**Kick-off: full-size walking humanoid robot**

Universities, training centres and exhibition halls want an adult-size, two-legged humanoid with five-finger hands. They run and repair it themselves, so stripping it for a failed joint is their cost. We plan 100 a year.

**What it must do**
- Stand between 1.45 and 1.85 m tall, and pass an 800 x 2,000 mm door upright with its arms down.
- Weigh no more than 70 kg.
- Walk at 4 km/h on level, dry indoor floors.
- Carry 3 kg in each hand, also at arm's length.
- Run 45 minutes on a charge at an average draw of 550 W. One person changes the battery without tools.
- Stay below 60 V DC, so that ordinary lab staff may open it.

**What it must fit**
- The customers' motion software addresses 32 body axes, and 11 joints in each hand. Keep those numbers.
- Their gantry hoists have two slings, whose hooks need a ring of 20 mm bore. A fall may be caught at 4 g, and all on one sling.

**Safety and repair**
- A stop button on the robot cuts every drive, even with one fault in the stop circuit. The hoist then holds the robot.
- The hands must not drop what they hold when the drives are cut.
- A failed joint drive is exchanged on site with hand tools.

**Money and means**
- Works cost: 80,000 euros each at most.
- We are a precision machining shop with an assembly bench. Four fitters build all the robots, which gives about 64 hours for each.
- Tooling money is 100,000 euros, once, for the whole robot.

Please come back with a layout, the torque each joint needs against what it gets, and an honest list of what falls short.

**Design reasoning**

## What the brief asks of the joints

I plan for 60 kg and 1,650 mm with the knees slightly bent. Link masses are estimates. Each built motor passes through its gear at 85 % (cycloidal) or 75 % (strain wave).

| Joint | Sizing load, hands empty unless stated | N m | Rated / peak |
|---|---|---|---|
| Hip roll | one-leg stand: 43 kg x 9.81 x 0.125 m | 53 | 55 / 110 |
| Hip pitch | straight leg held level | about 50 | 75 / 230 |
| Knee | one-leg stand, knee 99 mm forward: 54 kg x 9.81 x 0.099 m | 52 | 75 / 230 |
| Ankle pitch | all weight on the toe: 60 x 9.81 x 0.165 m | 97 | 42 / 120 |
| Ankle roll | all weight on the sole's edge: 60 x 9.81 x 0.055 m | 32 | 33 / 94 |
| Waist pitch (roll has the same drive) | full bow, 3 kg in each outstretched hand | about 75 | 80 / 110 |
| Hip yaw, waist yaw | no steady load upright | – | 42 / 85 |
| Shoulder (upper arm and elbow need less) | 3 kg x 9.81 x 0.632 m = 18.6, plus the arm | about 27 | 30 / 38 |
| Forearm yaw | load aside at a bent wrist | about 2 | 3.5 / 10 |
| Wrist | 3 kg and the hand's 0.3: 3.3 x 9.81 x 0.074 m | 2.4 | 2.5 / 4.7 |
| Neck tilt | 0.8 kg x 9.81 x 0.1 m | 0.8 | 1.5 / 4 |
| Finger | 29 N over four fingers at 34 mm | 0.25 | 0.5 / 0.8 |

With 3 kg in each hand, hip roll needs 53 + 6 x 9.81 x 0.073 = 57 N m, ankle roll 66 x 9.81 x 0.055 = 36 and ankle pitch 66 x 9.81 x 0.165 = 107. All three are above the rated torque and below the peak, so they may last for a step but not for a long stand. The ankle's two drives share both axes, though: with the weight on the toe's corner, 150 mm ahead and 47 aside, one needs 66 x 9.81 x (0.150 / 2 + 0.047 / 1.56) = 68 N m, above its peak of 60. The controller has to keep the weight off that corner, or the gear needs more strength and a higher ratio, as the motor gives only 2.5 x 31 x 0.85 = 66 N m.

At hips, waist, shoulders and elbows the reducers' crossed-roller bearings carry the links directly. Their tilting capacity has to be confirmed by the supplier.

## Where the leg's heavy drives sit

| Choice | Taken | Loses |
|---|---|---|
| Knee | Drive 230 mm down the thigh, with crank and rod | Drive on the knee axis: a 130 mm can where the shank is 42 mm deep. Its 2.5 kg of motor and gear add 2.5 x (0.38² – 0.23²) = 0.23 kg m² to the swinging leg. |
| Ankle | Two drives in the shank, 31:1, sharing both axes through rods | One drive for each axis: pitch alone needs 97 N m, so 79:1, which turns at 460 degrees a second and not 1,150. |
| Covers and finger links | 38 kinds sintered, 4 kinds moulded | All moulded: even at 5,000 euros a mould, the other 38 take 190,000. |

## The knee linkage

Crank and shank lever are both 48 mm long and form a parallelogram with a 150 mm rod. The lever starts at 127.5 degrees, so that the rod's arm is the same 25.8 mm at both ends of the range, -5 and 110 degrees. There the rod carries 230 / 0.0258 = 8.9 kN. This asks for 18 mm hardened pins, pressed into both cheeks of each clevis, and plain bushes in the rod.

## Twenty-three drives from three cans

Four fitters can't build a different drive for each axis. Three cans, of 130, 80 and 58 mm, cover 23 axes: 4 large, 11 medium and 8 small. Each holds a frameless motor, a driver board, two encoders and a sealed reducer, bought complete. In the medium size only the ratio changes (31, 61, 79 or 119:1), apart from a rear cap where no bracket closes the can. A can is built and run in on the bench, and one set of spares serves many joints.

The large motor gives 15.3 x 19 x 0.85 = 247 N m, and its driver holds the gear to 230. The forearm and neck take five bought actuators, and the wrists four servo cylinders. That completes the 32 axes.

## Hands that keep their grip

Each finger and the thumb has two joints coupled by a link, and the thumb also swings: 11 joints from six drives. Worm gears are meant to hold the fingers without power. Two 250 N cylinders in the forearm tilt the hand through ball links.

## Trunk, hoist and door

Two 8 mm side plates, a floor and a 13 mm shoulder beam form a cage. The shoulder pitch drives sit inside the cage, and the shoulder centres are 420 mm apart. For a door the arms hang about 5 degrees out, so that forearms and hands clear the hips; the robot is then about 580 mm wide.

Two M10 swivel eyes of 25 mm bore screw 20 mm deep into the beam, which has a boss under each. A 4 g catch with both hands loaded is 66 x 9.81 x 4 = 2.6 kN, and a falling robot also pulls aslant. The usual working load of an M8 eye is only 1.4 kN; the swivel eyes are rated for 400 kg, or 3.9 kN, in every direction.

On one eye, 108 mm behind the shoulder line, the catch bends the beam's 30 x 13 mm ear with 2.6 x 62 = 161 N m. That is 190 N/mm², and 7075-T6 yields at about 500. It loads dowels 42 mm apart with about 8 kN; a 6 mm pin shears at about 25.

## Battery, stop circuit and cables

Fourteen cells in series would reach 58.8 V and leave 1.2 V for braking energy. Eleven reach 46.2 V. The pack holds 460 Wh; 90 % of that at 550 W is 0.75 h. It slides on two rails onto a blind-mate connector, and two thumb screws hold it.

Each of the stop button's two contacts holds its own cut-off, and the cut-offs are in series. Supply and data run from drive to drive through the hollow shafts. The hip pitch and knee drives have a heavier feed of their own.

## Pieces, materials and processes

| Family | Material | Process | What it asks of the shape |
|---|---|---|---|
| Limb, pelvis and waist frames, shoulder beam, side plates | aluminium 7075-T6 | milled | cutter radii in corners, open pockets |
| Torso floor, foot plate, head frame, battery rails | aluminium 6061-T6 | milled | the same; lower stress allows the cheaper alloy |
| Drive housings | aluminium 6061-T6 | turned, then milled | stator and bearing seats in one chucking |
| Rotor shafts | stainless 303 | turned | keyseat milled afterwards |
| Knee and ankle pins, ankle and wrist crosses | 42CrMo4 | turned or milled | knee rod pins hardened and ground |
| Tray, rear caps | aluminium 5052-H32 | laser-cut | flat |
| Chest and back shells, two calf halves | PC-ABS | moulded, painted | 1 degree of draft; edges lean 3 degrees where the mould shuts |
| Other covers, finger links | PA12 | sintered, painted | no draft, bosses where needed |
| Soles | natural rubber | laser-cut | flat, bonded |

The calf halves serve both legs, so each mould makes 200 a year. The two torso shells are the largest covers. These four get the tooling money.

## Building and repairing it

1. Build and run in the drives.
2. Fit the pelvis with its hip roll and waist yaw drives.
3. Build each leg from hip to foot, then thread its leads.
4. Add the waist, the cage, the computer and the power board, then the head and the arms.
5. Fit the torso shells, then slide in the battery.

For repair, covers come off with hexagon keys, and each drive unbolts as a unit. Two jobs are harder. The knee rod's pins need a press, but not for the drive: its crank unbolts and stays on the rod. A lead's plug housings must come off before it passes a hollow shaft. The XT60 plugs at hip pitch and knee are soldered, and the hip pitch lead also passes the hip roll and yaw drives, so plugs with crimped contacts have to replace them.

## Check against the brief

| Target | Verdict |
|---|---|
| 1.45 to 1.85 m | Met: 1,650 mm standing, 1,680 straight |
| Door 800 x 2,000 mm | Met: about 580 mm wide with the arms 5 degrees out |
| 70 kg | Met by estimate: 60 kg; weigh the first robot |
| 4 km/h | To be tested, once the leg's torques and speeds over a stride are worked out, also with loaded hands |
| 3 kg in each hand | Met for short holds; for long ones only if the gear's supplier confirms its rating, and if weighed links bear out the waist's 75 of 80 N m and the wrist's 2.4 of 2.5. At full stretch the shoulder needs about 27 N m, which a gear of 100:1 with 26 rated would miss by a little. All eight small drives therefore have 120:1, with which the motor gives 0.36 x 120 x 0.75 = 32 N m. The supplier has to confirm that one rated for at least 30 fits the 58 mm can |
| 45 minutes at 550 W | Met by calculation for a new pack, with 10 % of the charge in reserve; ageing uses that up, so a pack below 550 x 0.75 = 413 Wh has to be replaced |
| Below 60 V | Met at rest: 46.2 V full. Braking peaks are to be tested |
| Battery without tools | Met: two thumb screws |
| 32 axes, 11 joints a hand | Met in number. Five of the 11 only follow their neighbours; the customers have to be asked whether their software takes that |
| Hoist, 4 g | Ring bore met: 25 mm. The catch is met by calculation at eyes, beam and dowels: each eye is rated for 3.9 kN in every direction, against 2.6 kN with both hands loaded. The torso floor, its 4 mm pins and the waist frames are still to be worked out, and the supplier has to confirm the waist's bearings for the catch too |
| Stop with one fault | To be tested: two cut-offs in series, each on its own contact, are meant for it |
| Grip without power | To be tested: the worm gears are meant to hold, also under shaking |
| Drive exchange with hand tools | Missed at the knee and all three hip drives while the heavy leads through them have soldered plugs; elsewhere to be tested |
| 64 fitter hours | To be tested; shared bench-built drives serve it |
| Tooling 100,000 euros | Not costed; only four moulds, for which quotes are needed |
| 80,000 euros | Not costed, so the parts list has to be priced; shared cans, sintered covers and 6061 where it suffices serve it |

Trade-offs I accept, and two hazards that stay open:
- The forward bow ends at 24 degrees, where the front band nears the waist's column, and toe-out at 20, where the thigh nears the hip roll drive.
- Ankle, waist, wrist, neck and hip don't reach two end positions at once; the controller keeps out of those corners.
- There are no brakes, so a stop without the hoist means a fall. The manual therefore keeps everyone out of the fall's reach whenever the robot stands or walks without the hoist. Before release a radio stop must also open both cut-offs from there, where nobody can press the button. This is missed so far: a receiver with two contacts, its supply and its place in the stop circuit have to be worked out, and the model doesn't have it. Until then the robot stands and walks only on the hoist.
- The gaps at hips, waist and shoulders are open, which suits dry rooms only. They can also crush fingers, and bellows would have no room where the parts come close. The manual keeps visitors out of the robot's reach, and the staff's hands out of the gaps until the drives are cut and the limbs hang still. Signs of 30 mm on the pelvis covers and the shoulder discs, in front and behind, warn of each gap. A risk assessment has to show whether the drives' force must also be limited there.

design.py (build123d, millimetres) builds the pieces and their assembly, and ends with product, the parts list, where each made piece names the folder of its shop programs. Part 1 of 5:

FILE: design.py
"""Full-size bipedal humanoid robot: 32 body axes and two hands of 11 joints each.

Each piece is drawn in the frame of its link, with the limb straight: front is -y, the robot's left is +x."""

import math
from collections import defaultdict
from contextlib import contextmanager
from dataclasses import dataclass
from functools import cache, partial

from build123d import *


# ---------------------------------------------------------------- skeleton
ANKLE_Z, SHANK, THIGH = 75, 360, 380
HIP_X, LEG_X = 73, 140  # roll and yaw axes; middle of knee and foot
HIP_YAW_Y, HIP_PITCH_Y, HIP_DROP = -11, 20, 75  # yaw axis from the pelvis, pitch axis from the yaw axis
KNEE_DRIVE = 230  # down the thigh
WAIST_Y, WAIST_Z = 15, 200  # crossing of the waist axes above the hip roll axes
CHEST_Z, SHOULDER_X = 250, 210  # shoulder line above the waist axes
NECK_Y, NECK_Z = -20, 210  # crossing of the neck axes above the shoulder line
UPPER_ARM, FOREARM = 282, 280
TOE_OUT, BOW = 20, 24  # the controller's limits in the enclosed body: the thigh stays clear of the roll drive, the front band of the waist's column

HIP_BEND, KNEE_BEND = 17, 33
ARM_SPREAD, ARM_TURN, ELBOW_BEND, FOREARM_TURN = (14, 9), (42, 50), (0, 2), (-20, 0)
FINGER_BEND, THUMB_TURN = 12, 10
PELVIS_Z = ANKLE_Z + SHANK * math.cos(math.radians(KNEE_BEND - HIP_BEND)) + THIGH * math.cos(math.radians(HIP_BEND)) + HIP_DROP

# ---------------------------------------------------------------- skin
WALL, THIN_WALL = 2.5, 2  # trunk and thighs; calves, arms and head
DRAFT = math.tan(math.radians(1))  # of the moulded shells
SHUT_OFF = math.tan(math.radians(3))  # lean of their edges where the mould's two halves shut on each other

# Smooth bodies. Rows: height, half width, front, back, fullness in front and behind (2 is an ellipse). Backs
TORSO = [(-352, 92, -92, 106, 2.2, 2.1), (-338, 108, -110, 114, 2.5, 2.2), (-312, 136, -120, 122, 2.8, 2.4), (-285, 148, -124, 126, 2.9, 2.4),
         (-210, 154, -137, 130, 2.7, 2.4), (-150, 157, -147, 138, 2.5, 2.4), (-100, 154, -153, 146, 2.45, 2.4), (-50, 149, -145, 144, 2.5, 2.5),
         (7, 144, -120, 122, 2.6, 2.6), (40, 140, -97, 92, 2.5, 2.5), (62, 128, -79, 66, 2.2, 2.2), (87, 78, -65, 46, 2, 2),
         (110, 52, -60, 33, 2, 2), (143, 38, -58, 20, 2, 2), (176, 38, -57, 20, 2, 2)]
HEAD = [(-94, 7, -96, -84, 2, 2), (-90, 21, -106, -68, 2, 2), (-75, 38, -113, -40, 2.1, 2), (-50, 56, -118, 5, 2.2, 2), (-20, 70, -121, 50, 2.3, 2.1),
        (10, 78, -123, 72, 2.4, 2.2), (42, 82, -122, 81, 2.4, 2.2), (75, 77, -112, 74, 2.3, 2.2), (102, 61, -91, 54, 2.1, 2.1),
        (120, 39, -65, 28, 2, 2), (128, 18, -40, 3, 2, 2), (130, 6, -26, -12, 2, 2)]

# Bodies of rounded rectangles. Rows: height, half width, front, back, corner radius
SHOULDER = [(0, 34, -50, 50, 6), (-28, 35, -50, 50, 14), (-57, 37, -47, 47, 26), (-86, 38, -42, 42, 34), (-116, 38.5, -38.5, 38.5, 38)]
ELBOW = [(0, 33, -45, 45, 10), (-15, 33, -45, 45, 11), (-30, 32.5, -44, 44, 16), (-45, 32, -39, 39, 24), (-58, 31.5, -31.5, 31.5, 31)]
CALF = [(8, 33.5, -42, 30, 12), (-30, 33.5, -48, 30, 12), (-66, 34, -50, 34, 13), (-106, 60.5, -51, 62, 16), (-150, 62, -52, 78, 20), (-200, 62, -52, 78, 20),
        (-250, 62, -52, 78, 20), (-278, 61.5, -46, 73, 20), (-304, 48, -32, 58, 20)]
SHOE = [(-69, 55, -165, 75, 40), (-58, 55, -164, 75, 40), (-47, 52, -148, 73, 39), (-36, 47, -104, 68, 35), (-25, 38, -52, 60, 26)]
PALM = [(-7.5, 24.5, -24.5, 24.5, 24), (-26, 29, -23.5, 21.5, 15), (-44, 39, -23.5, 22, 9), (-60, 40.5, -14, 21.5, 8), (-75, 40, -5, 21, 7)]  # across: y

# Thigh, from the middle of the leg. Rows: height, inner face, outer face, half depth, bevel, inner corner radius
THIGH_ROWS = [(-92, -50, 72, 78, 19, 42), (-140, -52, 66, 76, 19, 43), (-190, -62, 58, 74, 19, 42), (-240, -65, 52, 72.5, 18, 38),
              (-290, -54, 49, 66, 15, 26), (-335, -46, 47.5, 56, 10, 13), (-380, -46, 46, 44, 7, 8)]
THIGH_PANEL = [(45, 76, 62, -236), (71.6, 56, 52, -192)]  # raised on the outer face. Rows: x, half depth above and below, lower end
THIGH_SEAM, THIGH_STEP, THIGH_SPLIT, HIP_RISE, HIP_EDGE, HIP_RIM = -92, -75, 22, 8, -5, (0, 8)
KNEE_CAP_R, KNEE_CAP_X, KNEE_GAP = 69, -73, 35.5

BIB = [(-84, 200), (-84, -10), (-78, -98, 52), (78, -98, 52), (84, -10), (84, 200)]  # x, z
TRIM = [(90, 110), (68, 110), (68, 20, 120), (82, -30), (90, -30)]  # raised strips along the edges of the chest panel
NAPE = [(-84, 200), (-84, 48, 30), (84, 48, 30), (84, 200)]
BAND = [(-200, -400), (-200, -289), (-124, -287, 30), (-62, -258, 20), (-44, -215.5, 12), (0, -213), (18, -214, 6), (24, -268, 6), (200, -272), (200, -400)]  # y, z
SKIRT = [(-80, -353), (-10, -316, 60), (200, -316), (200, -400), (-80, -400)]  # y, z; cut away over the waist's bowl
# Beside the seam, the top of the band and the foot of the armhole lean 3 degrees for the mould
ARMHOLE = [(-68, 55, 42), (-76, -70, 120), (-46, -148.5, 40), (0, -151), (40, -148.5, 40), (66, -70, 120), (60, 55, 42), (0, 56)]
SEAM, LAP = 0.2, 5
NECK_SEAM, ARMHOLE_RING = (149, 151), (82, 90, 6)  # groove round the neck; bore, outside and height of the rib round each shoulder
VISOR = [(-200, -110), (-111, -110), (-50, -18, 150), (-18, 56, 150), (32, 135), (-200, 135)]
THROAT = [(-82, -110), (-80, -84, 10), (-44, -40, 30), (-20, -22, 20), (100, -22), (100, -110)]
EYE_Z, EYE_W, EYE_H = 36, 108, 30
VISOR_GROOVE = [(-48, 8, 3), (-42, -4, 5), (42, -4, 5), (48, 8, 3)]  # x, z; under the camera's window
SHIELD = [(-74, 56, 16), (-76, 22, 30), (-44, -92, 18), (44, -92, 18), (76, 22, 30), (74, 56, 16)]
SHIELD_FACE = [(-62, 30, 6), (-64, 18, 20), (-39, -76, 12), (39, -76, 12), (64, 18, 20), (62, 30, 6)]
COLUMN_R, BOWL_R, BOWL_RIM_R, APRON_R = 53, 136, 80, 113
SHOULDER_DISC, ELBOW_DISC, DISC_T = 54, 40, 1
ARM_SEAM, BARREL_R, BARREL_W = 120, 33.5, 31
CUFF_Z, WRIST_R = -246, 21.4

# ---------------------------------------------------------------- fits and fastening
LEAD_IN, PLAY, PRESS = 0.5, 0.04, 0.02  # chamfer of seats; clearance of pilots and interference of press fits, on the diameter
MILLED_PLAY = 0.1  # clearance of a spigot that is milled
CLEAR = {2: 2.4, 2.5: 2.9, 3: 3.4, 4: 4.5, 5: 5.5, 6: 6.6}
HEAD_D = {2: 3.8, 2.5: 4.5, 3: 5.5, 4: 7, 5: 8.5, 6: 10}  # ISO 4762
COUNTERBORE = {3: 6, 4: 8, 5: 10}  # DIN 974; for M3 half a millimetre less, to keep the rim of the upper arm beam whole
COVER_CLEAR = 3.8  # for M3, where two printed covers meet at screws that lie far apart
PITCH = {2: 0.4, 2.5: 0.45, 3: 0.5, 4: 0.7, 5: 0.8, 6: 1, 8: 1.25, 10: 1.5}
LENGTHS = (4, 5, 6, 8, 10, 12, 14, 16, 20, 25, 30, 35, 40, 45, 50)
BOSS_D, WELL_D, WELL_FLOOR = 10, 6.4, 2
SADDLE, GROMMET_T, TIE_SPAN = 3.4, 5, 8  # height of a tie mount; the two holes for a cable tie lie TIE_SPAN apart
GROMMETS = {10: [(0, 2.3)], 12: [(0, 5.8)], 14: [(0, 5)], 20: [(0, 3.6)], 22: [(-5, 4), (3, 7.1)], 30: [(-3.4, 4.6), (3, 5.4)]}  # by outside: place and size of each bore


# ---------------------------------------------------------------- actuators
@dataclass(frozen=True)
class Can:
    """A size of actuator. Its axis is z, from the rear face at 0 to the output face."""

    name: str
    d: float
    length: float
    mount: tuple  # screw, count and bolt circle of the case, the same at both ends
    out: tuple  # screw, count and bolt circle of the output
    out_d: float
    pilot: float  # spigot of the output
    nose: float  # spigot of the case round the output
    room: float  # bore for motor and board; spigot at the rear of a bought unit
    way: float  # bore for the cables
    plug: str  # of the supply
    plug_at: float  # the two sockets lie either side of the axis, along x
    housing: float = 0  # where the housing ends and the reducer's flange begins
    gearing: tuple = ()  # bore of the reducer's case, where its gears begin and end, half height of its crossed rollers
    motor: tuple = ()  # diameter and length of the rotor, diameter and pitch radius of the phase pins
    bearing: tuple = ()  # name, bore and outside of the rotor's two ball bearings
    hub: tuple = ()  # diameter of the shaft under rotor and gear, where the two meet, width of their key
    encoder_r: float = 0  # outside of the rotor's magnet track
    bite: float = 5  # thread length of the output screws
    grams: tuple = ()  # stator, rotor, reducer

    @property
    def face(self):
        """The front of the case, round its nose."""
        return self.length - NOSE

    @property
    def magnet(self):
        """The outside of the output's magnet, on the cable tube."""
        return self.way + 1 + 2 * MAGNET_WALL


LARGE = Can("large", 130, 58, (4, 8, 122), (6, 8, 56), 76, 40, 84, 115, 12, "XT60", 47.5,
            43, (70, 23, 47, 3.5), (86, 22, 2.5, 48), ("6803", 17, 26), (24, 27, 4), 23, 12, (900, 320, 1260))
MEDIUM = Can("medium", 80, 61, (4, 6, 71), (5, 6, 43), 57, 30, 61, 63, 12, "JST VH 6", 22,
             34, (58, 32.5, 48, 3), (42, 15, 1.5, 28.4), ("6803", 17, 26), (20, 30, 2), 20.5, 10, (200, 90, 660))
SMALL = Can("small", 58, 52, (3, 6, 51), (4, 6, 30), 39, 20, 42, 45, 7, "Nano-Fit 2x3", 13.5,
            31, (42, 29.5, 42, 2), (31, 12, 1, 19.3), ("6801", 12, 21), (14, 27, 2), 16.5, 8, (70, 40, 260))
MINI = Can("mini", 44, 42, (2.5, 4, 38), (3, 4, 22), 29, 13, 31, 31, 8, "Nano-Fit 1x4", 11)
MICRO = Can("micro", 36, 32, (2.5, 4, 31), (2.5, 4, 16), 22, 10, 24, 26, 7, "JST PH 4", 9.5)
BOARD_Z, BOARD_T, BULKHEAD, BEARING_W = 3.5, 1.6, (9.2, 11.5), 5
IRON_Z, HUB_Z, BOSS_WALL = 15, 16.5, 2  # shoulders of the stator and of the rotor's hub; wall round the rear bearing
WASHER_GAP, WASHER_FREE, WASHER_T = 1, 1.5, {26: 0.4, 21: 0.3}  # the wave washer's fitted and free height, and its strip by size: 29 and 25 N of preload
CAP_T, SPIGOT, DOWEL_D, SHAFT_WALL = 1.5, 2.5, 3, 1
NOSE, PAD = 3.5, 2.5  # the output stands NOSE before the case, and the case sits on a pad of its plate
CLOSING_SCREW, CASE_BITE = {LARGE: 16, MEDIUM: 25, SMALL: 20}, 9  # length, and how much of it is in the housing
MAGNET_WALL = 0.8  # the output's magnet passes through the rotor shaft, so that the reducer comes off with its cable tube
MAGNET_L, MAGNET_GAP = 4, 0.5  # it ends flush with the tube and runs in the board's hole, so that its middle is level with the sensor
KEY_LENGTHS, KEY_DEPTH = {LARGE: 22, MEDIUM: 20, SMALL: 18}, {2: 1.2, 4: 2.5}  # DIN 6885
BRIDGE = (-30, 30, -39, -25)  # x and y of the large driver's transistors
VOLTS = 46.2

# Gearing by joint: size, kind, ratio, rated and peak torque in N m, speed in degrees a second.
# At 20 and 60 kPa in the air gap the motors give, rated and peak: large 5.1 and 15.3 N m, medium 0.83 and 2.5, small 0.36 and 1.1.
# The cycloidal gears pass on 85 %, the strain wave gears 75 %; the drivers hold each gear to its own limit.
# The trunk's two drives hold 3 kg in each outstretched hand at full bow, which takes 75 N m.
GEARING = {"leg": (LARGE, "cycloidal", 19, 75, 230, 1200), "hip": (MEDIUM, "cycloidal", 79, 55, 110, 460), "waist": (MEDIUM, "cycloidal", 61, 42, 85, 600),
           "trunk": (MEDIUM, "cycloidal", 119, 80, 110, 300), "ankle": (MEDIUM, "cycloidal", 31, 21, 60, 1150), "arm": (SMALL, "strain wave", 120, 30, 38, 350),
           "turn": (MINI, None, 0, 3.5, 10, 1375), "tilt": (MICRO, None, 0, 1.5, 4, 1600)}

# ---------------------------------------------------------------- frame and linkages
SIDE_X, SIDE_Z, PLATE, FLOOR_Z = 122, -145, 8, -140  # torso cage: inner face and foot of the side plates, underside of the floor
BEAM_Z, BEAM_TOP, EYE_BOSS = 30, 43, 7  # with the bosses under it, the shoulder beam takes the whole thread of the lifting eyes
FRONT_Y, BACK_Y, TRAY_T = -60, 66, 2
PELVIS_DECK, PELVIS_WALL, PELVIS_LUG, PELVIS_WEB, HIP_BOSS_Y = 43, 48, 12, 68, 25.5
HIP_FOOT = (-46, -32)  # underside and top of the yaw bracket's foot
HIP_CHEEKS, HIP_SHELF, HOOD_R = (21.8, 27.5), -31, 29  # inner and outer face of the roll bracket's gussets, top of its shelf
KNEE_LEVER, KNEE_LEVER_ANGLE, KNEE_ROD_X = 48, 127.5, 15  # parallelogram from the knee drive to the shank: 9 kN at peak torque and either end of the range
ROD_PIN_D, ROD_PIN_L, ROD_PIN_PRESS, ROD_FLOAT = 18, 28, 0.03, 0.5  # each pin is pressed into both cheeks of a clevis
LEVER_TIP, CLEVIS_BRIDGE = 15, 14  # the bridge between the cheeks lies so far aside, where the rod never comes
KNEE_AXLE_D, KNEE_AXLE_LOCK, KNEE_CHEEKS = 20, -8, (-19.6, 23.5)  # places of the set screw, and of the inner faces of the shank's fork
ANKLE_PIN_D, ANKLE_BUSH_D, ANKLE_PIN_LOCK = 10, 12, 14  # the roll pins' set screws stand ANKLE_PIN_LOCK from the middle of the cross
ANKLE_PINS = {"pitch": (-21.5, 21.5, 0), "roll": (5.5, 29.5, ANKLE_PIN_LOCK)}  # ends and groove
GROOVE_W, GROOVE_DEPTH, SLIP = 4, 0.5, 0.03  # groove for a set screw; clearance of a hole that is reamed or bored for a bought part
ANKLE_LEVER, ANKLE_LEVER_ANGLE = 55, 15  # the levers lie level in the middle of the range
ROD_THREAD, STUD_REACH, STUD_THREAD, ROD_END_LENGTH = 10, 13, 12, 43  # studded rod end M10
ANKLE_DRIVES = ((1, -153), (-1, -241))  # side of the crank, z
SHANK_HALF, ANKLE_PLATE, CRANK_T, HEEL_FACE = 30, 6, 12, 30
ANKLE_OUT = SHANK_HALF - ANKLE_PLATE + 1  # output faces of the ankle drives
SOLE_T = 6
WRIST_OFFSET, WRIST_LEVER, WRIST_SPREAD = 2, 12, 9.5  # axes above and below the wrist's middle; balls of the push rods
PUSHER_X, PUSHER_Y, PUSHER_Z, WRIST_STUD = 8, 7.5, -220, 6
KNUCKLE_X, KNUCKLE_Z, PALM_SEAM = 7, -84, -2.5
FINGERS = {"index": (-27, 0), "middle": (-9, -3), "ring": (9, -3), "little": (27, 0)}  # y, and z from the knuckle line
FINGER, THUMB = (34, 38), (26, 27)  # lengths of the two links; the little finger shares the thumb's
FINGER_LEVER, ANCHOR_ANGLE, TIP_ANGLE = 6, -55, 210
THUMB_AXIS, THUMB_REACH, THUMB_DROP, THUMB_LEAN = (-13, -24, -34.5), 30, -38, 12


# ================================================================ modelling aids
CUT, KEEP = Mode.SUBTRACT, Mode.INTERSECT
X, Y, Z = Vector(1, 0, 0), Vector(0, 1, 0), Vector(0, 0, 1)
BOTH = (1, -1)
PLANES = {"x": Plane.YZ, "y": Plane.XZ, "z": Plane.XY}  # sketches in (y, z), (x, z) and (x, y)


def polar(radius, angle):
    return radius * math.cos(math.radians(angle)), radius * math.sin(math.radians(angle))


def bolt_circle(diameter, count, start=0.0):
    return [polar(diameter / 2, start + 360 * k / count) for k in range(count)]


def level(axis, at):
    """The sketch plane across an axis, at that coordinate."""
    return PLANES[axis].offset(-at if axis == "y" else at)


def outline(corners, inset=0.0):
    """A face through corners (u, v) or (u, v, radius), drawn in by inset all round. A negative radius is a chamfer."""
    points = [Vector(*c[:2]) for c in corners]
    hand = math.copysign(1, sum(a.cross(b).Z for a, b in zip(points, points[1:] + points[:1])))
    turns = []
    for k, point in enumerate(points):
        into, away = (point - points[k - 1]).normalized(), (points[(k + 1) % len(points)] - point).normalized()
        bend = math.atan2(into.cross(away).Z, into.dot(away))
        left = Vector(0, 0, 1).cross(into + away).normalized()
        point += left * (hand * inset / math.cos(bend / 2))
        size = corners[k][2] if len(corners[k]) > 2 else 0
        radius = max(size - inset * hand * math.copysign(1, bend), 0.5) if size > 0 else 0
        reach = radius * abs(math.tan(bend / 2)) if radius else -size
        middle = point + left * math.copysign(radius / math.cos(bend / 2) - radius, bend) if radius else None
        turns.append((point - into * reach, middle, point + away * reach))
    edges = []
    for (a, middle, b), following in zip(turns, turns[1:] + turns[:1]):
        if (b - a).length > 1e-6:
            edges.append(Edge.make_line(a, b) if middle is None else Edge.make_three_point_arc(a, middle, b))
        if (following[0] - b).length > 1e-6:
            edges.append(Edge.make_line(b, following[0]))
    return Face(Wire(edges))


def oblong(u0, u1, v0, v1, radius=0):
    return [(u, v, radius) if radius else (u, v) for u, v in ((u0, v0), (u1, v0), (u1, v1), (u0, v1))]


def strap(half, start, root, radius):
    """The corners of a strip about u = 0 that runs from start to a wall at root, with the fillets that the cutter leaves there."""
    past = root + math.copysign(1, root - start)
    side = [(half, start), (half, root, radius), (half + radius + 1, root), (half + radius + 1, past)]
    return side + [(-u, *rest) for u, *rest in reversed(side)]


def lever(a, radius_a, b, radius_b):
    """The face round two circles and their common tangents."""
    a, b = Vector(a), Vector(b)
    way = math.degrees(math.atan2((b - a).Y, (b - a).X))
    spread = math.degrees(math.acos((radius_a - radius_b) / (b - a).length))
    near = [a + polar(radius_a, way + turn) for turn in (spread, 180, -spread)]
    far = [b + polar(radius_b, way + turn) for turn in (-spread, 0, spread)]
    return Face(Wire([Edge.make_three_point_arc(*near), Edge.make_line(near[2], far[0]), Edge.make_three_point_arc(*far), Edge.make_line(far[2], near[0])]))


def prism(axis, start, end, sketch, inset=0.0):
    """A sketch (a face, or its corners) extruded along an axis from start to end."""
    face = sketch if isinstance(sketch, Face) else outline(sketch, inset)
    return Solid.extrude(level(axis, start) * face, level(axis, end).origin - level(axis, start).origin)


def rod(axis, start, end, diameter, at=(0, 0)):
    return prism(axis, start, end, Pos(*at) * Face(Wire.make_circle(diameter / 2)))


def turned(profile, inset=0.0):
    """A profile of corners (radius, z) revolved about z."""
    return Solid.revolve(Plane.XZ * outline(profile, inset), 360, Axis.Z)


def lofted(axis, sections, inset=0.0, ruled=False):
    """A loft through sections: a place along the axis, and a face or its corners."""
    return Solid.make_loft([level(axis, at) * (sketch if isinstance(sketch, Face) else outline(sketch, inset)).outer_wire() for at, sketch in sections], ruled)


def rounded(rows, inset=0.0, count=0):
    return lofted("z", [(z, oblong(-half, half, front, back, radius)) for z, half, front, back, radius in even(rows, count or len(rows) + 3)], inset)


def even(rows, count):
    """Rows at even steps, on curves that pass through the given ones and never overshoot them."""
    steps = [math.hypot(b[0] - a[0], max(abs(v - u) for u, v in zip(a[1:4], b[1:4]))) for a, b in zip(rows, rows[1:])]
    rates = [[(v - u) / h for u, v in zip(a, b)] for a, b, h in zip(rows, rows[1:], steps)]
    slopes = [rates[0], *([2 * p * q / (p + q) if p * q > 0 else 0 for p, q in zip(a, b)] for a, b in zip(rates, rates[1:])), rates[-1]]
    out = []
    for i in range(count):
        s, k = i * sum(steps) / (count - 1), 0
        while k < len(steps) - 1 and s > steps[k]:
            s, k = s - steps[k], k + 1
        t, h = s / steps[k], steps[k]
        out.append([(1 + 2 * t) * (1 - t) ** 2 * a + t * (1 - t) ** 2 * h * p + t * t * (3 - 2 * t) * b + t * t * (t - 1) * h * q
                    for a, b, p, q in zip(rows[k], rows[k + 1], slopes[k], slopes[k + 1])])
    return out


def smooth(rows, inset=0.0, count=26, around=32, parted_below=-math.inf):
    """A flowing body through superelliptic sections; inset moves its whole surface inward. Where a mould parts it, it is widest at y = 0 and has draft."""
    grid = []
    rows = [(*row, 0, 1.5 * DRAFT) if row[0] < parted_below else (*row, (row[2] + row[3]) / 2, 0) for row in rows]
    for z, half, front, back, full_front, full_back, widest, draft in even(rows, count):
        ring = []
        for u, v in bolt_circle(2, around, 90):
            power, depth = (full_back, back - widest) if v > 0 else (full_front, widest - front)
            size = (abs(u) ** power + abs(v) ** power) ** (-1 / power)
            ring.append(Vector((half - draft * depth * abs(v) * size) * u * size, widest + depth * v * size, z))
        grid.append(ring)
    wires = []
    for i, ring in enumerate(grid):
        below, above = grid[max(i - 1, 0)], grid[min(i + 1, count - 1)]
        points = [p - (ring[(k + 1) % around] - ring[k - 1]).cross(above[k] - below[k]).normalized() * inset for k, p in enumerate(ring)]
        if i in (0, count - 1):
            points = [Vector(p.X, p.Y, points[0].Z) for p in points]
        wires.append(Wire([Edge.make_spline(points, periodic=True, parameters=list(range(around + 1)))]))
    return Solid.make_loft(wires)


def seat(origin, z_dir, x_dir=None):
    return Location(Plane(origin, x_dir=x_dir, z_dir=z_dir))


def side_of(axis, at, way):
    """All that lies beyond a plane."""
    return prism(axis, at, at + way * 600, oblong(-600, 600, -600, 600))


def holes(axis, start, end, diameter, places=((0, 0),), frame=Location()):
    add([frame * rod(axis, start, end, diameter, at) for at in places], mode=CUT)


def tie_holes(u, v):
    return [(u + side * TIE_SPAN / 2, v) for side in BOTH]


def bore(mouth, diameter, depth):
    """A seat with a lead-in chamfer, along the z of its mouth."""
    r = diameter / 2
    add(mouth * turned([(0, 0), (r + LEAD_IN, 0), (r, LEAD_IN), (r, depth), (0, depth)]), mode=CUT)


def post(spot, diameter, start, end):
    """A cylinder along a spot, which is a point on the frame and the way out from there."""
    return seat(*spot) * rod("z", start, end, diameter)


def hollowed(body, wall, wells=(), inserts=(), solid=(), reach=120, clear=CLEAR[3]):
    """A shell of that body. Wells take a screw from outside, bosses with inserts take one from inside."""
    with BuildPart() as room:
        add(body(wall))
        for kept in [*(post(spot, BOSS_D, 0, reach) for spot in (*wells, *inserts)), *solid]:
            add(kept, mode=CUT)
    with BuildPart() as shell:
        add(body())
        add(room.part, mode=CUT)
        for spot in wells:
            add(seat(*spot) * turned([(0, -0.5), (clear / 2, -0.5), (clear / 2, WELL_FLOOR), (WELL_D / 2, WELL_FLOOR), (WELL_D / 2, reach), (0, reach)]), mode=CUT)
        for spot in inserts:
            add(post(spot, 4, -1, 7.5), mode=CUT)
    return shell.part


def make_mirrored(make, *sizes):
    """The right side's piece."""
    with BuildPart() as piece:
        add(make(*sizes).mirror(Plane.YZ))
    return piece.part


# ================================================================ outer bodies; with an inset, the room inside them
@cache
def torso_body(inset=0.0):
    return smooth(TORSO, inset, 34, parted_below=100)


@cache
def head_body(inset=0.0):
    return smooth(HEAD, inset, 22, 24)


@cache
def pelvis_body(inset=0.0):
    with BuildPart() as body:
        add(lofted("y", [(-84 + inset, SHIELD_FACE), (-66 + inset / 2, SHIELD), (-60 - inset, SHIELD)], inset, ruled=True))
        add(lofted("y", [(-64, oblong(-72, 72, 32, 55.5, 11)), (116, oblong(-86, 86, 32, 55.5, 11))], inset))  # lid
        taper = prism("y", -70, 132, [(-21, 50), (-21, -42, 40), (-11.5, -90), (11.5, -90), (21, -42, 40), (21, 50)], inset)  # clears the yaw drives as the legs swing in
        add(prism("x", -22, 22, [(-68, 45), (-68, -86), (70, -86, 40), (130, -46, 10), (130, 20), (112, 45)], inset) & taper)  # keel
        pod = [(107 + inset, oblong(-116, 116, -44, 54, 43)), (115, oblong(-116, 116, -44, 54, 43)), (141 - inset, oblong(-92, 92, -26, 32, 24))]
        add(lofted("y", pod, inset, ruled=True))  # over the plugs of the roll drives
    return body.part


def fork_body(rows, inset):
    """A body of rows whose top is half a barrel about y."""
    _, half, front, back, radius = rows[0]
    rim = [(0, front + inset), (half - inset, front + inset, radius - inset), (half - inset, back - inset, radius - inset), (0, back - inset)]
    with BuildPart() as body:
        add(rounded(rows, inset))
        revolve(outline(rim), Axis((0, 0, 0), (0, -1, 0)), 180)
    return body.part


@cache
def shoulder_body(inset=0.0):
    return fork_body(SHOULDER, inset)


@cache
def elbow_body(inset=0.0):
    return Rot(0, 0, 90) * fork_body(ELBOW, inset)


@cache
def upper_arm_body(inset=0.0):
    """About the elbow."""
    top = UPPER_ARM - ARM_SEAM
    with BuildPart() as body:
        add(turned([(0, 10), (32.5 - inset, 10), (38.5 - inset, top + inset), (0, top + inset)]))
        for side in (1, -1):
            scoop = [(side * 5, 0), (side * 19, 60, 14), (side * 44, 82), (side * 60, 82), (side * 60, 0)]  # room for the bent forearm
            add(prism("x", -50, 50, scoop, -inset), mode=CUT)
            add(prism("y", -50, 50, [(side * BARREL_W, 0), (side * BARREL_W, 64, 80), (side * 42, 125), (side * 60, 125), (side * 60, 0)], -inset), mode=CUT)
        add(rod("x", -BARREL_W - inset, BARREL_W + inset, 2 * (BARREL_R - inset)))
    return body.part


@cache
def forearm_body(inset=0.0):
    return turned([(0, -59 + inset), (31 - inset, -59 + inset), (22.5 - inset, CUFF_Z - inset), (0, CUFF_Z - inset)])


def thigh_section(inner, outer, half, bevel, radius):
    edge = bevel * 0.45
    return [(inner, -half, radius), (outer - bevel, -half, edge), (outer, bevel - half, edge), (outer, half - bevel, edge), (outer - bevel, half, edge), (inner, half, radius)]


def thigh_end(row, way, inset):
    """Half a turn of a thigh section about the joint's axis."""
    half = outline(thigh_section(*row[1:]), inset) & outline(oblong(-100, 100, 0, 100))
    return Solid.revolve(half.faces()[0], 180, Axis((0, 0, 0), (way, 0, 0)))


@cache
def hip_body(inset=0.0):
    """The top of the thigh, round the hip pitch drive."""
    with BuildPart() as body:
        add(prism("z", THIGH_SEAM - inset, HIP_RISE, thigh_section(*THIGH_ROWS[0][1:]), inset))
        add(Pos(0, 0, HIP_RISE) * thigh_end(THIGH_ROWS[0], 1, inset))
    return body.part


@cache
def thigh_body(inset=0.0):
    with BuildPart() as body:
        add(lofted("z", [(row[0], thigh_section(*row[1:])) for row in THIGH_ROWS], inset))
        add(Pos(0, 0, -THIGH) * thigh_end(THIGH_ROWS[-1], -1, inset))
        top = THIGH_SEAM + inset
        add(lofted("x", [(x - inset, [(-above, top), (-below, end, below - 2), (below, end, below - 2), (above, top)]) for x, above, below, end in THIGH_PANEL], inset, ruled=True))
        bulge = [(0, KNEE_CAP_X + 3 - inset), (KNEE_CAP_R + 0.5 - inset, KNEE_CAP_X + 3 - inset), (KNEE_CAP_R + 2 - inset, -10), (0, -10)]
        add(Pos(0, 0, -KNEE_DRIVE) * Rot(0, 90, 0) * turned(bulge))
    return body.part


@cache
def calf_body(inset=0.0):
    """Front and back rise to the seam between the halves."""
    return lofted("z", [(z, [(-half, front, r), (0, front - half * DRAFT), (half, front, r), (half, back, r), (0, back + half * DRAFT), (-half, back, r)])
                        for z, half, front, back, r in even(CALF, 24)], inset)


@cache
def shoe_body(inset=0.0):
    return rounded([(z, half, front + inset * k, back, radius) for k, (z, half, front, back, radius) in enumerate(SHOE)], inset)


@cache
def palm_body(inset=0.0):
    return lofted("z", [(z, oblong(palm, back, -half, half, radius)) for z, half, palm, back, radius in PALM], inset)


# ================================================================ actuators
def case_holes(can, between=False):
    _, count, circle = can.mount
    return bolt_circle(circle, count, 0 if between else 180 / count)


def closing_holes(can):
    """The screws that close the can lie between those that mount it."""
    return case_holes(can, True)


def cap_holes(can):
    return case_holes(can)[1::2] if can is not LARGE else [at for at in case_holes(can) if abs(at[1]) < can.d / 4]


def output_holes(can):
    _, count, circle = can.out
    return bolt_circle(circle, count, 180 / count)


def board_holes(can):
    return bolt_circle(can.room - 6, 2, 140 if can is MEDIUM else 125)


def phase_pins(can):
    return [polar(can.motor[3], -90 + k * {LARGE: 27, MEDIUM: 20, SMALL: 16}[can]) for k in (-1, 0, 1)]


def thermistor_pins(can):
    """Of the sensor in the stator's winding, 5 apart."""
    return [polar(can.motor[3], (30 if can is SMALL else 45) + side * math.degrees(2.5 / can.motor[3])) for side in BOTH]


def case_dowel(can):
    """Clocks a can that is held by its nose."""
    _, count, circle = can.mount
    return polar(circle / 2, 90 / count)


def closing_seat(can):
    return can.housing + CLOSING_SCREW[can] - CASE_BITE


def mount_threads(can):
    """Mouth and floor of the tapped holes in the front of the case."""
    return can.face, can.face - 2.5 * can.mount[0]


def front_bearing_z(can):
    return can.gearing[2] - 3


def key_outline(can):
    """In (y, z): a parallel key with round ends, under rotor and gear."""
    half, start = can.hub[2] / 2, HUB_Z + 0.5
    return lever((0, start + half), half, (0, start + KEY_LENGTHS[can] - half), half)


def keyway(can):
    """Through a hub on the rotor shaft."""
    d, _, width = can.hub
    add(prism("z", 0, can.length, oblong(0, d / 2 - KEY_DEPTH[width] + width + 0.2, -width / 2, width / 2)), mode=CUT)


def ring(bore_d, outside, start, end):
    return turned(oblong(bore_d / 2, outside / 2, start, end))


def rear_mount(can, place, thickness, half=0):
    """In a bracket that closes the rear of the can: spigot, opening for the plugs (round, or of that half width), holes for the screws."""
    size = can.mount[0]
    if can.housing:
        add(place * turned([(0, 0), ((can.room - MILLED_PLAY) / 2, 0), ((can.room - MILLED_PLAY) / 2, SPIGOT, -0.3), (0, SPIGOT)]))
        reach = can.room / 2 - 1
        add(place * (prism("z", -thickness, SPIGOT, oblong(-reach, reach, -half, half, half - 0.1)) if half else rod("z", -thickness, SPIGOT, 2 * reach)), mode=CUT)
    else:
        bore(place * Rot(180, 0, 0), can.room, thickness)
    holes("z", -thickness, 0, CLEAR[size], case_holes(can), place)


def front_mount(can, place, thickness, hand=(1, 1)):
    """In a plate that holds the can by its nose, and its pad: pilot bore, dowel hole and sunk screws. hand: turns the dowel over, in a plate that is then mirrored."""
    face, size, through = place * Pos(0, 0, can.face), can.mount[0], thickness + PAD
    bore(face, can.nose, through)
    holes("z", 0, 3, DOWEL_D + 0.1, [[way * at for way, at in zip(hand, case_dowel(can))]], face)
    holes("z", 0, through, CLEAR[size], case_holes(can), face)
    holes("z", through - size, through, HEAD_D[size] + 0.6, case_holes(can), face)


def output_mount(can, place, thickness, grip=None):
    """In the driven piece: pilot bore, dowel hole and screws, sunk to the grip."""
    face, size = place * Pos(0, 0, can.length), can.out[0]
    bore(face, can.pilot, thickness)
    holes("z", 0, thickness if thickness < 7 else 4.5, DOWEL_D + 0.1, [(can.out[2] / 2, 0)], face)
    holes("z", 0, thickness, CLEAR[size], output_holes(can), face)
    if grip:
        holes("z", grip, thickness, HEAD_D[size] + 0.6, output_holes(can), face)


def output_face(can):
    """Spigot and dowel that locate and clock the driven piece."""
    add(turned([(0, can.length), ((can.pilot - PLAY) / 2, can.length), ((can.pilot - PLAY) / 2, can.length + 2, -0.4), (0, can.length + 2)]))
    add(rod("z", can.length, can.length + 2.5, DOWEL_D, (can.out[2] / 2, 0)))


def winding_trench(can):
    """Room for the stator's end turns, between its shoulder and the boss of the rear bearing: bore, outside, floor and top."""
    return can.bearing[2] + 2 * BOSS_WALL, can.room - 2, BULKHEAD[1], IRON_Z


def make_housing(can):
    r, room, seat_r, ledge = can.d / 2, can.room / 2, (can.bearing[2] + SLIP) / 2, BOARD_Z + BOARD_T  # the bearing slides in and is bonded
    rear, front = BULKHEAD
    with BuildPart() as piece:
        add(turned([(room, 0, -0.4), (r, 0, -0.4), (r, can.housing, -0.4), (room, can.housing, -0.4), (room, IRON_Z), (seat_r, IRON_Z, -0.4),
                    (seat_r, IRON_Z - BEARING_W), (seat_r - 1.5, IRON_Z - BEARING_W), (seat_r - 1.5, rear), (room - 5.5, rear), (room - 5.5, ledge), (room, ledge)]))
        add(ring(*winding_trench(can)), mode=CUT)
        holes("z", 0, 11, can.mount[0], case_holes(can))
        holes("z", can.housing - 11, can.housing, can.mount[0], closing_holes(can))
        holes("z", ledge, front, 2, board_holes(can))
        holes("z", ledge, front, can.motor[2] + 2.3, phase_pins(can))
        holes("z", ledge, front, 2.8, thermistor_pins(can))
    return piece.part


def make_rotor_shaft(can):
    r, inside, front = can.bearing[1] / 2 + 0.004, can.bearing[1] / 2 - SHAFT_WALL, front_bearing_z(can)  # bearing seats k5
    hub, end = (can.hub[0] - SLIP) / 2, front + BEARING_W
    with BuildPart() as piece:
        add(turned([(inside, 8), (r, 8, -0.3), (r, IRON_Z), (r + 0.8, IRON_Z), (r + 0.8, IRON_Z + 0.5), (hub + 0.8, IRON_Z + 0.5), (hub + 0.8, HUB_Z), (hub, HUB_Z),
                    (hub, front - 1.5), (r + 0.8, front - 0.5), (r + 0.8, front), (r, front), (r, end, -0.3), (inside, end)]))
        add(prism("x", can.hub[0] / 2 - KEY_DEPTH[can.hub[2]], can.hub[0], key_outline(can)), mode=CUT)
    return piece.part


def make_rotor_key(can):
    d, _, width = can.hub
    with BuildPart() as piece:
        add(prism("x", d / 2 - KEY_DEPTH[width], d / 2 - KEY_DEPTH[width] + width, key_outline(can)))
    return piece.part


def make_wave_washer(outside):
    """Three waves, at its free height."""
    rise = (WASHER_FREE - WASHER_T[outside]) / 2
    rims = [Edge.make_spline([(*polar(r, 15 * k), rise * (1 - math.cos(math.radians(45 * k)))) for k in range(24)], periodic=True, parameters=list(range(25)))
            for r in (outside / 2 - 1.8, outside / 2 - 0.2)]
    with BuildPart() as piece:
        add(Solid.extrude(Face.make_surface_from_curves(*rims), Z * WASHER_T[outside]))
    return piece.part


def make_cable_tube(can):
    """Turns with the output: it shields the cables from the rotor and carries the output's encoder ring back to the board."""
    with BuildPart() as piece:
        add(ring(can.way, can.way + 1, BOARD_Z, can.length))
    return piece.part


def make_cable_bush(way):
    """Rounds the rear mouth of a cable tube, which lies on z = 0."""
    r = way / 2
    with BuildPart() as piece:
        add(turned([(r - 0.35, 4), (r - 0.35, -1.2, 1.1), (r + 0.85, -1.2), (r + 0.85, 0), (r + PRESS, 0), (r + PRESS, 4, -0.2)]))
    return piece.part


def make_driver_board(can):
    with BuildPart() as piece:
        add(ring(can.magnet + 2 * MAGNET_GAP, can.room - 0.6, 0, BOARD_T))
        holes("z", 0, BOARD_T, 2.2, [(x, -y) for x, y in board_holes(can)])
        holes("z", 0, BOARD_T, can.motor[2] + 0.1, [(x, -y) for x, y in phase_pins(can)])
        holes("z", 0, BOARD_T, 0.9, [(x, -y) for x, y in thermistor_pins(can)])
    return piece.part


def make_gap_pad():
    """Leads the heat of the large driver's bridge into the bulkhead."""
    with BuildPart() as piece:
        add(prism("z", BOARD_Z + BOARD_T, BULKHEAD[0], oblong(*BRIDGE, 2)))  # drawn as it sits, squeezed
    return piece.part


def make_rear_cap(can):
    reach, half = {LARGE: (52, 20), MEDIUM: (28, 13), SMALL: (20, 8)}[can]
    with BuildPart() as piece:
        add(rod("z", -CAP_T, 0, can.d))
        add(prism("z", -CAP_T, 0, oblong(-reach, reach, -half, half, 2)), mode=CUT)
        holes("z", -CAP_T, 0, CLEAR[can.mount[0]], cap_holes(can))
    return piece.part


def make_stator(can):
    rotor_d, stack, pin, _ = can.motor
    turns = BULKHEAD[1] + 0.7
    with BuildPart() as piece:
        add(ring(rotor_d + 1, can.room - PLAY, IRON_Z, IRON_Z + stack))
        add(ring(rotor_d + 2, can.room - 3, turns, can.housing - 2))  # end turns
        add([rod("z", BOARD_Z - 1, turns, d, at) for d, places in ((pin, phase_pins(can)), (0.8, thermistor_pins(can))) for at in places])
    return piece.part


def make_rotor(can):
    hub, r, end, boss = can.hub[0] / 2, can.motor[0] / 2, IRON_Z + can.motor[1], winding_trench(can)[0] / 2 + 0.5
    cup = [(r - 4, end), (r - 4, 21), (hub + 5.5, 21), (hub + 5.5, can.hub[1])] * (can is LARGE)
    with BuildPart() as piece:
        add(turned([(hub, HUB_Z), (boss, HUB_Z), (boss, IRON_Z), (r, IRON_Z), (r, end), *cup, (hub, can.hub[1])]))
        keyway(can)
    return piece.part


def input_radius(gearing):
    can, kind = GEARING[gearing][:2]
    return can.gearing[0] / 2 - 0.55 if kind == "strain wave" else can.hub[0] / 2 + 6


def race(can, gap):
    """The V of the crossed rollers' raceway."""
    _, _, end, half = can.gearing
    middle, r = (end + can.length - 1) / 2, can.out_d / 2 + gap
    return [(r, middle - half), (r + half, middle), (r, middle + half)]


def make_reducer_case(gearing):
    """Pin ring or circular spline, in one with the outer race of the output bearing. Its spigot centres it in the housing."""
    can = GEARING[gearing][0]
    (inside, start, end, _), face, tip, r, size = can.gearing, can.face, can.length - 0.2, can.out_d / 2 + 0.05, can.mount[0]
    nose, spigot = (can.nose - PLAY) / 2, (can.room - PLAY) / 2
    with BuildPart() as piece:
        add(turned([(inside / 2, end), (r, end), *race(can, 0.05), (r, tip), (nose, tip, -0.3), (nose, face), (can.d / 2, face), (can.d / 2, can.housing),
                    (spigot, can.housing), (spigot, can.housing - 1.5, -0.3), (inside / 2, can.housing - 1.5)]))
        if can is LARGE:
            add(ring(inside, inside + 6, start, can.housing - 1.5))  # the gears lie inside the rotor
        add(rod("z", face, face + 2, DOWEL_D, case_dowel(can)))
        holes("z", *mount_threads(can), size, case_holes(can))
        holes("z", can.housing, face, CLEAR[size], closing_holes(can))
        holes("z", closing_seat(can), face, HEAD_D[size] + 0.3, closing_holes(can))
    return piece.part


def make_reducer_output(gearing):
    """The output flange, with the cycloidal discs on their carrier, or with the flexspline's cup and diaphragm on its boss."""
    can, kind = GEARING[gearing][:2]
    (inside, start, end, _), r, mouth = can.gearing, can.out_d / 2, front_bearing_z(can)
    gear, inner, seat_r, floor = inside / 2 - 0.2, input_radius(gearing) + 0.05, (can.bearing[2] + SLIP) / 2, mouth + BEARING_W + WASHER_GAP
    flange = end + math.copysign(0.3, can.out_d - inside)
    if kind == "strain wave":
        gears = [(13, mouth), (13, flange - 0.3), (inner, flange - 0.3), (inner, start), (gear, start), (gear, flange), (13, flange), (13, end + 0.3), (r, end + 0.3)]
    else:
        gears = [(inner, mouth), (inner, start), (gear, start), (gear, flange), (r, flange)]
    with BuildPart() as piece:
        add(turned([(0, floor), (seat_r, floor), (seat_r, mouth, -LEAD_IN), *gears, *race(can, 0), (r, can.length), (0, can.length)]))
        output_face(can)
        holes("z", floor, can.length, can.way + 1 + PLAY)  # seat of the cable tube, up to a shoulder
        holes("z", can.length, can.length + 2, can.way)
        holes("z", can.length - can.bite - 1, can.length, can.out[0], output_holes(can))
    return piece.part


def make_reducer_input(gearing):
    """The eccentric with its rollers, or the wave generator."""
    can, kind = GEARING[gearing][:2]
    start, end = max(can.gearing[1], can.hub[1]), front_bearing_z(can) - 1.5
    with BuildPart() as piece:
        add(ring(can.hub[0], can.hub[0] + 6, can.hub[1], end))
        add(ring(can.hub[0], 2 * input_radius(gearing), start, start + 5.5 if kind == "strain wave" else end))
        keyway(can)
    return piece.part


def make_rotor_encoder_ring(can):
    """An aluminium disc that holds a multipole track far outside the output's magnet; its field dies away within a pole's width."""
    shaft, r, end = can.bearing[1] / 2 + 0.02, can.encoder_r, IRON_Z - BEARING_W
    with BuildPart() as piece:
        add(turned([(shaft, 8), (r - 2, 8), (r - 2, 7.2), (r, 7.2), (r, 8.7), (shaft + 1.2, 8.7), (shaft + 1.2, end), (shaft, end)]))
    return piece.part


def make_bearing_ring(seat_d, race_d):
    """Either ring of a ball bearing."""
    r, middle = race_d / 2, BEARING_W / 2
    with BuildPart() as piece:
        add(turned([(seat_d / 2, 0), (r, 0), (r, middle - 1.2), (r + 1.2, middle), (r, middle + 1.2), (r, BEARING_W), (seat_d / 2, BEARING_W)]))
    return piece.part


def make_ring(bore_d, outside, width):
    """A magnet ring or a washer."""
    with BuildPart() as piece:
        add(ring(bore_d, outside, 0, width))
    return piece.part


def socket(mouth, width, height, depth):
    """The shroud of a socket on a bought unit; z points out of its mouth."""
    add(mouth * prism("z", -depth - 0.5, 0, oblong(-width / 2 - 0.6, width / 2 + 0.6, -height / 2 - 0.6, height / 2 + 0.6)))
    add(mouth * prism("z", -depth, 0, oblong(-width / 2, width / 2, -height / 2, height / 2)), mode=CUT)


PH_SOCKET, GH_SOCKET, VH_SOCKET, USB_SOCKET = (10, 4.7, 4.6), (6.4, 4.4, 3.1), (8.2, 8.8, 7.1), (8.6, 2.8, 6.7)  # JST PH 4, GH 4, VH 2; USB-C
SH_SOCKET, NANO_SOCKET = (5.2, 3, 2.6), (11.2, 4.2, 6.1)  # JST SH 3, Nano-Fit 1x4
TUBE_SCREWS, TUBE_SCREW_Z = (30, 90, 150, 210, 270, 330), 28


def make_servo_case(can):
    face, tip, floor, nose, spigot = can.face, can.length - 0.2, can.length - 8, (can.nose - PLAY) / 2, (can.room - PLAY) / 2
    with BuildPart() as piece:
        add(turned([(can.way / 2, -SPIGOT), (spigot, -SPIGOT, -0.3), (spigot, 0), (can.d / 2, 0, -0.5), (can.d / 2, face, -0.5),
                    (nose, face), (nose, tip, -0.3), (can.out_d / 2 + 0.05, tip), (can.out_d / 2 + 0.05, floor), (can.way / 2, floor)]))
        add(rod("z", face, face + 2, DOWEL_D, case_dowel(can)))
        for ends in ((0, 7), mount_threads(can)):
            holes("z", *ends, can.mount[0], case_holes(can))
        for side in BOTH:
            socket(seat((side * can.plug_at, 0, -3), -Z, Y), *(NANO_SOCKET if can is MINI else PH_SOCKET))
        if can is MINI:
            add([Rot(0, 0, angle) * rod("x", can.d / 2 - 7, can.d / 2 + 1, 3, (0, TUBE_SCREW_Z)) for angle in TUBE_SCREWS], mode=CUT)
    return piece.part


def make_servo_output(can):
    with BuildPart() as piece:
        add(rod("z", can.length - 7.95, can.length, can.out_d))
        output_face(can)
        holes("z", 0, can.length + 2, can.way)
        holes("z", can.length - can.bite - 1, can.length, can.out[0], output_holes(can))
    return piece.part


# ================================================================ standard parts
def make_screw(standard, d, length):
    head = {"ISO4762": [(d / 2, 0), (HEAD_D.get(d, 0) / 2, 0), (HEAD_D.get(d, 0) / 2, d), (0, d)],
            "ISO7380": [(d / 2, 0), (0.95 * d, 0), (0.95 * d, 0.12 * d), (0.42 * d, 0.55 * d), (0, 0.55 * d)],
            "ISO10642": [(d / 2, -0.62 * d), (1.12 * d, 0), (0, 0)],
            "TAPPING": [(d / 2, 0), (0.95 * d, 0), (0.95 * d, 0.48 * d), (0.63 * d, 0.83 * d), (0, 0.83 * d)]}[standard]
    tip = [(0.1 * d, -length), (d / 2, 0.8 * d - length)] if standard == "TAPPING" else [(d / 2, -length)]
    top, key = head[-1][1], {2: 1.5, 2.2: 1.8, 2.5: 2, 3: 2.5, 4: 3, 5: 4, 6: 5}[d] - 0.5 * (standard != "ISO4762")
    with BuildPart() as piece:
        add(turned([(0, -length), *tip, *head]))
        add(prism("z", 0.45 * top + 0.55 * head[0][1], top, bolt_circle(key / math.cos(math.pi / 6), 6)), mode=CUT)
    return piece.part


def make_set_screw(length):
    """ISO 4026, M4; its top lies on z = 0."""
    with BuildPart() as piece:
        add(turned([(0, -length), (2, -length, -0.48), (2, 0), (0, 0)]))
        add(prism("z", -2.3, 0, bolt_circle(2.3, 6)), mode=CUT)
    return piece.part


def make_jam_nut():
    with BuildPart() as piece:
        add(prism("z", 0, 5, bolt_circle(18.5, 6)))
        holes("z", 0, 5, ROD_THREAD)
    return piece.part


def make_pin(d, length):
    with BuildPart() as piece:
        add(turned([(0, 0), (d / 2, 0, -0.2), (d / 2, length, -0.2), (0, length)]))
    return piece.part


def make_insert():
    with BuildPart() as piece:
        add(ring(3, 4, -4, 0))
    return piece.part


def make_tie_mount():
    """The bundle lies along x on its saddle."""
    with BuildPart() as piece:
        add(prism("z", 0, 1, oblong(-4, 4, -5, 5, 1)))
        add(prism("y", -2, 2, [(-3.6, 1), (-2.8, SADDLE), (2.8, SADDLE), (3.6, 1)]))
        add(prism("y", -2, 2, oblong(-1.6, 1.6, 1, 2.4)), mode=CUT)
    return piece.part


def make_grommet(d):
    with BuildPart() as piece:
        add(rod("z", -GROMMET_T, 0, d + 2 * PRESS))
        for y, bundle in GROMMETS[d]:
            holes("z", -GROMMET_T, 0, bundle, [(0, y)])
    return piece.part


def make_disc(d):
    with BuildPart() as piece:
        add(rod("z", 0, DISC_T, d))
    return piece.part


# ================================================================ arm; the right one takes the same pieces, shoulder and forearm turned half round
SHOULDER_PITCH = seat((SIDE_X - SHOULDER_X - SMALL.length + 1, 0, 0), X, Y)  # about the shoulder
SHOULDER_ROLL = seat((0, 25, 0), -Y, X)
ARM_YAW = seat((0, 0, -82), -Z, Y)
ELBOW_DRIVE = seat((18, 0, 0), -X, Z)  # about the elbow
ARM_YAW_AT_ELBOW = Pos(0, 0, UPPER_ARM) * ARM_YAW * Rot(0, 0, 90)
FOREARM_YAW = seat((0, 0, -94), Z, X)
BRACKET_Y, BEAM_X, CHEEK_X = (-39, -27), (18, 28.5), (-42, -34)  # faces of the shoulder bracket, of the upper arm beam's flange and of the elbow bracket's cheek
BRACKET_FLOOR, BEAM_FLOOR = -35, 25  # of their channels for the cables
SHOULDER_WELLS = [((side * 22.5, BRACKET_Y[0], 0), -Y) for side in BOTH] + [((-29, 6, -78), -X), ((-11 - 18 * math.cos(math.pi / 8), 11 + 18 * math.sin(math.pi / 8), -78), Vector(*polar(1, 157.5)))]
UPPER_ARM_SCREWS = [(21, 92), (21, 120)]  # x, z
ELBOW_WELLS = [((side * 8, 17, -49), Y) for side in BOTH]
TUBE_WELLS = [((*polar(MINI.d / 2, angle), TUBE_SCREW_Z - 94), Vector(*polar(1, angle))) for angle in TUBE_SCREWS]
PUSHER_SCREWS = (24, 80)  # above the pusher's tip


def make_shoulder_link():
    """From the pitch output to the rear of the roll drive, with the collar that fills the armhole."""
    with BuildPart() as piece:
        add(rod("x", -87, -72, 40))
        add(rod("x", -72, -46, 68))
        add(prism("y", 25, 33, [(-46, -19), (-22, -19, 11), (-12, -26), (0, 0), (-12, 26), (-22, 19, 11), (-46, 19)]))
        add(prism("x", -72, -46, [(19, -28), (33, -19), (33, 19), (19, 28)]))
        add(rod("y", 25, 33, SMALL.d))
        holes("x", -68, -46, 44)
        output_mount(SMALL, SHOULDER_PITCH, 19)
        rear_mount(SMALL, SHOULDER_ROLL, 8)
        add(prism("y", 25, 33, lever((-39, 0), 3.25, (-34, 0), 3.25)), mode=CUT)  # cable way
        add(prism("y", 28.5, 33, oblong(-37, -18, -3.25, 3.25)), mode=CUT)
    return piece.part

def make_shoulder_bracket():
    """A channel from the roll output to the rear of the upper arm's yaw drive."""
    front, back = BRACKET_Y
    foot = [(-14, front), (14, front), (29, -27, 12), (29, 29, 18), (-29, 29, 18), (-29, -27, 12)]
    with BuildPart() as piece:
        add(prism("y", front, back, lever((0, 0), 27, (0, -44), 19)))
        add(prism("y", front, back, strap(19, -44, -74, 8.5)))
        add(prism("z", -80, -44, oblong(-40, 40, front, 0)) - prism("z", -80, -44, foot), mode=CUT)
        add(prism("z", -82, -74, foot))
        add(prism("y", front, BRACKET_FLOOR, lever((0, 0), 6.2, (0, -54), 6.2)), mode=CUT)
        holes("y", front, back, 10, [(0, -54)])  # cable way
        holes("y", front, back, CLEAR[3], tie_holes(0, -36))
        output_mount(SMALL, SHOULDER_ROLL, back - front, 4)
        rear_mount(SMALL, ARM_YAW, 8)
        add([post(spot, 3, -13, 0) for spot in SHOULDER_WELLS], mode=CUT)
    return piece.part


def make_upper_arm_beam():
    """A tee: its flange lies under the cover's side, and its rib fills the neck that the bent forearm leaves."""
    inner, outer = BEAM_X
    half = [(14.5, 25), (9, 28.3, 6), (16, 72, 40), (16, 120)]
    head = [(outer, -16), (outer, 16), (12, 21, 10), (-21, 21, 20), (-21, -21, 20), (12, -21, 10)]
    with BuildPart() as piece:
        add(prism("x", inner, outer, half + [(-y, *rest) for y, *rest in reversed(half)]))
        add(prism("x", inner, outer, strap(16, 82, 136, 10.5)) & prism("z", 80, 148, head))
        add(rod("x", inner, outer, SMALL.d))
        add(prism("y", -5, 5, [(outer, 28), (inner, 28), (inner, 32, 8.5), (6, 48, 8), (6, 72, 8), (inner, 100, 8.5), (inner, 103), (outer, 103)]))
        add(prism("z", 136, 148, head))
        add(prism("x", BEAM_FLOOR, outer, oblong(-3.25, 3.25, 0, 109)), mode=CUT)
        add(prism("x", inner, outer, lever((0, 106.5), 3.25, (0, 112), 3.25)), mode=CUT)  # cable way
        holes("x", inner, outer, CLEAR[3], [(side * 7.5, 85) for side in BOTH])  # for a cable tie
        holes("y", -16, 16, CLEAR[3], UPPER_ARM_SCREWS)
        output_mount(SMALL, ARM_YAW_AT_ELBOW, 12)
        rear_mount(SMALL, ELBOW_DRIVE, outer - inner)
        holes("z", inner - outer, -7, COUNTERBORE[3], case_holes(SMALL), ELBOW_DRIVE)
    return piece.part


def make_elbow_bracket():
    """Joins the outputs of the elbow and of the forearm's yaw drive. Cheek and foot are channels, with the cable between their flanges."""
    outer, inner = CHEEK_X
    half = [(25, 24, 23.9), (25, -8, 30), (21.5, -30, 30), (17, -42, 12), (17, -52)]
    with BuildPart() as piece:
        add(prism("y", -25, 25, [(outer, 24), (inner, 24), (inner, -38, 8.5), (17, -38), (17, -52), (-27, -52), (outer, -30, 20)]))
        add(prism("x", outer, 18, half + [(-y, *rest) for y, *rest in reversed(half)]), mode=KEEP)
        add(prism("x", outer, inner - 4, oblong(-4.5, 4.5, -52, 0)), mode=CUT)
        add(prism("z", -46, -30, lever((-20, 0), 6.6, (20, 0), 6.6)), mode=CUT)
        add(prism("x", outer, -22, lever((0, -40), 3.25, (0, -42), 3.25)), mode=CUT)  # cable way
        output_mount(SMALL, ELBOW_DRIVE, inner - outer, 4)
        output_mount(MINI, FOREARM_YAW, 14, 6)
        add([post(spot, 3, -8, 0) for spot in ELBOW_WELLS], mode=CUT)
    return piece.part
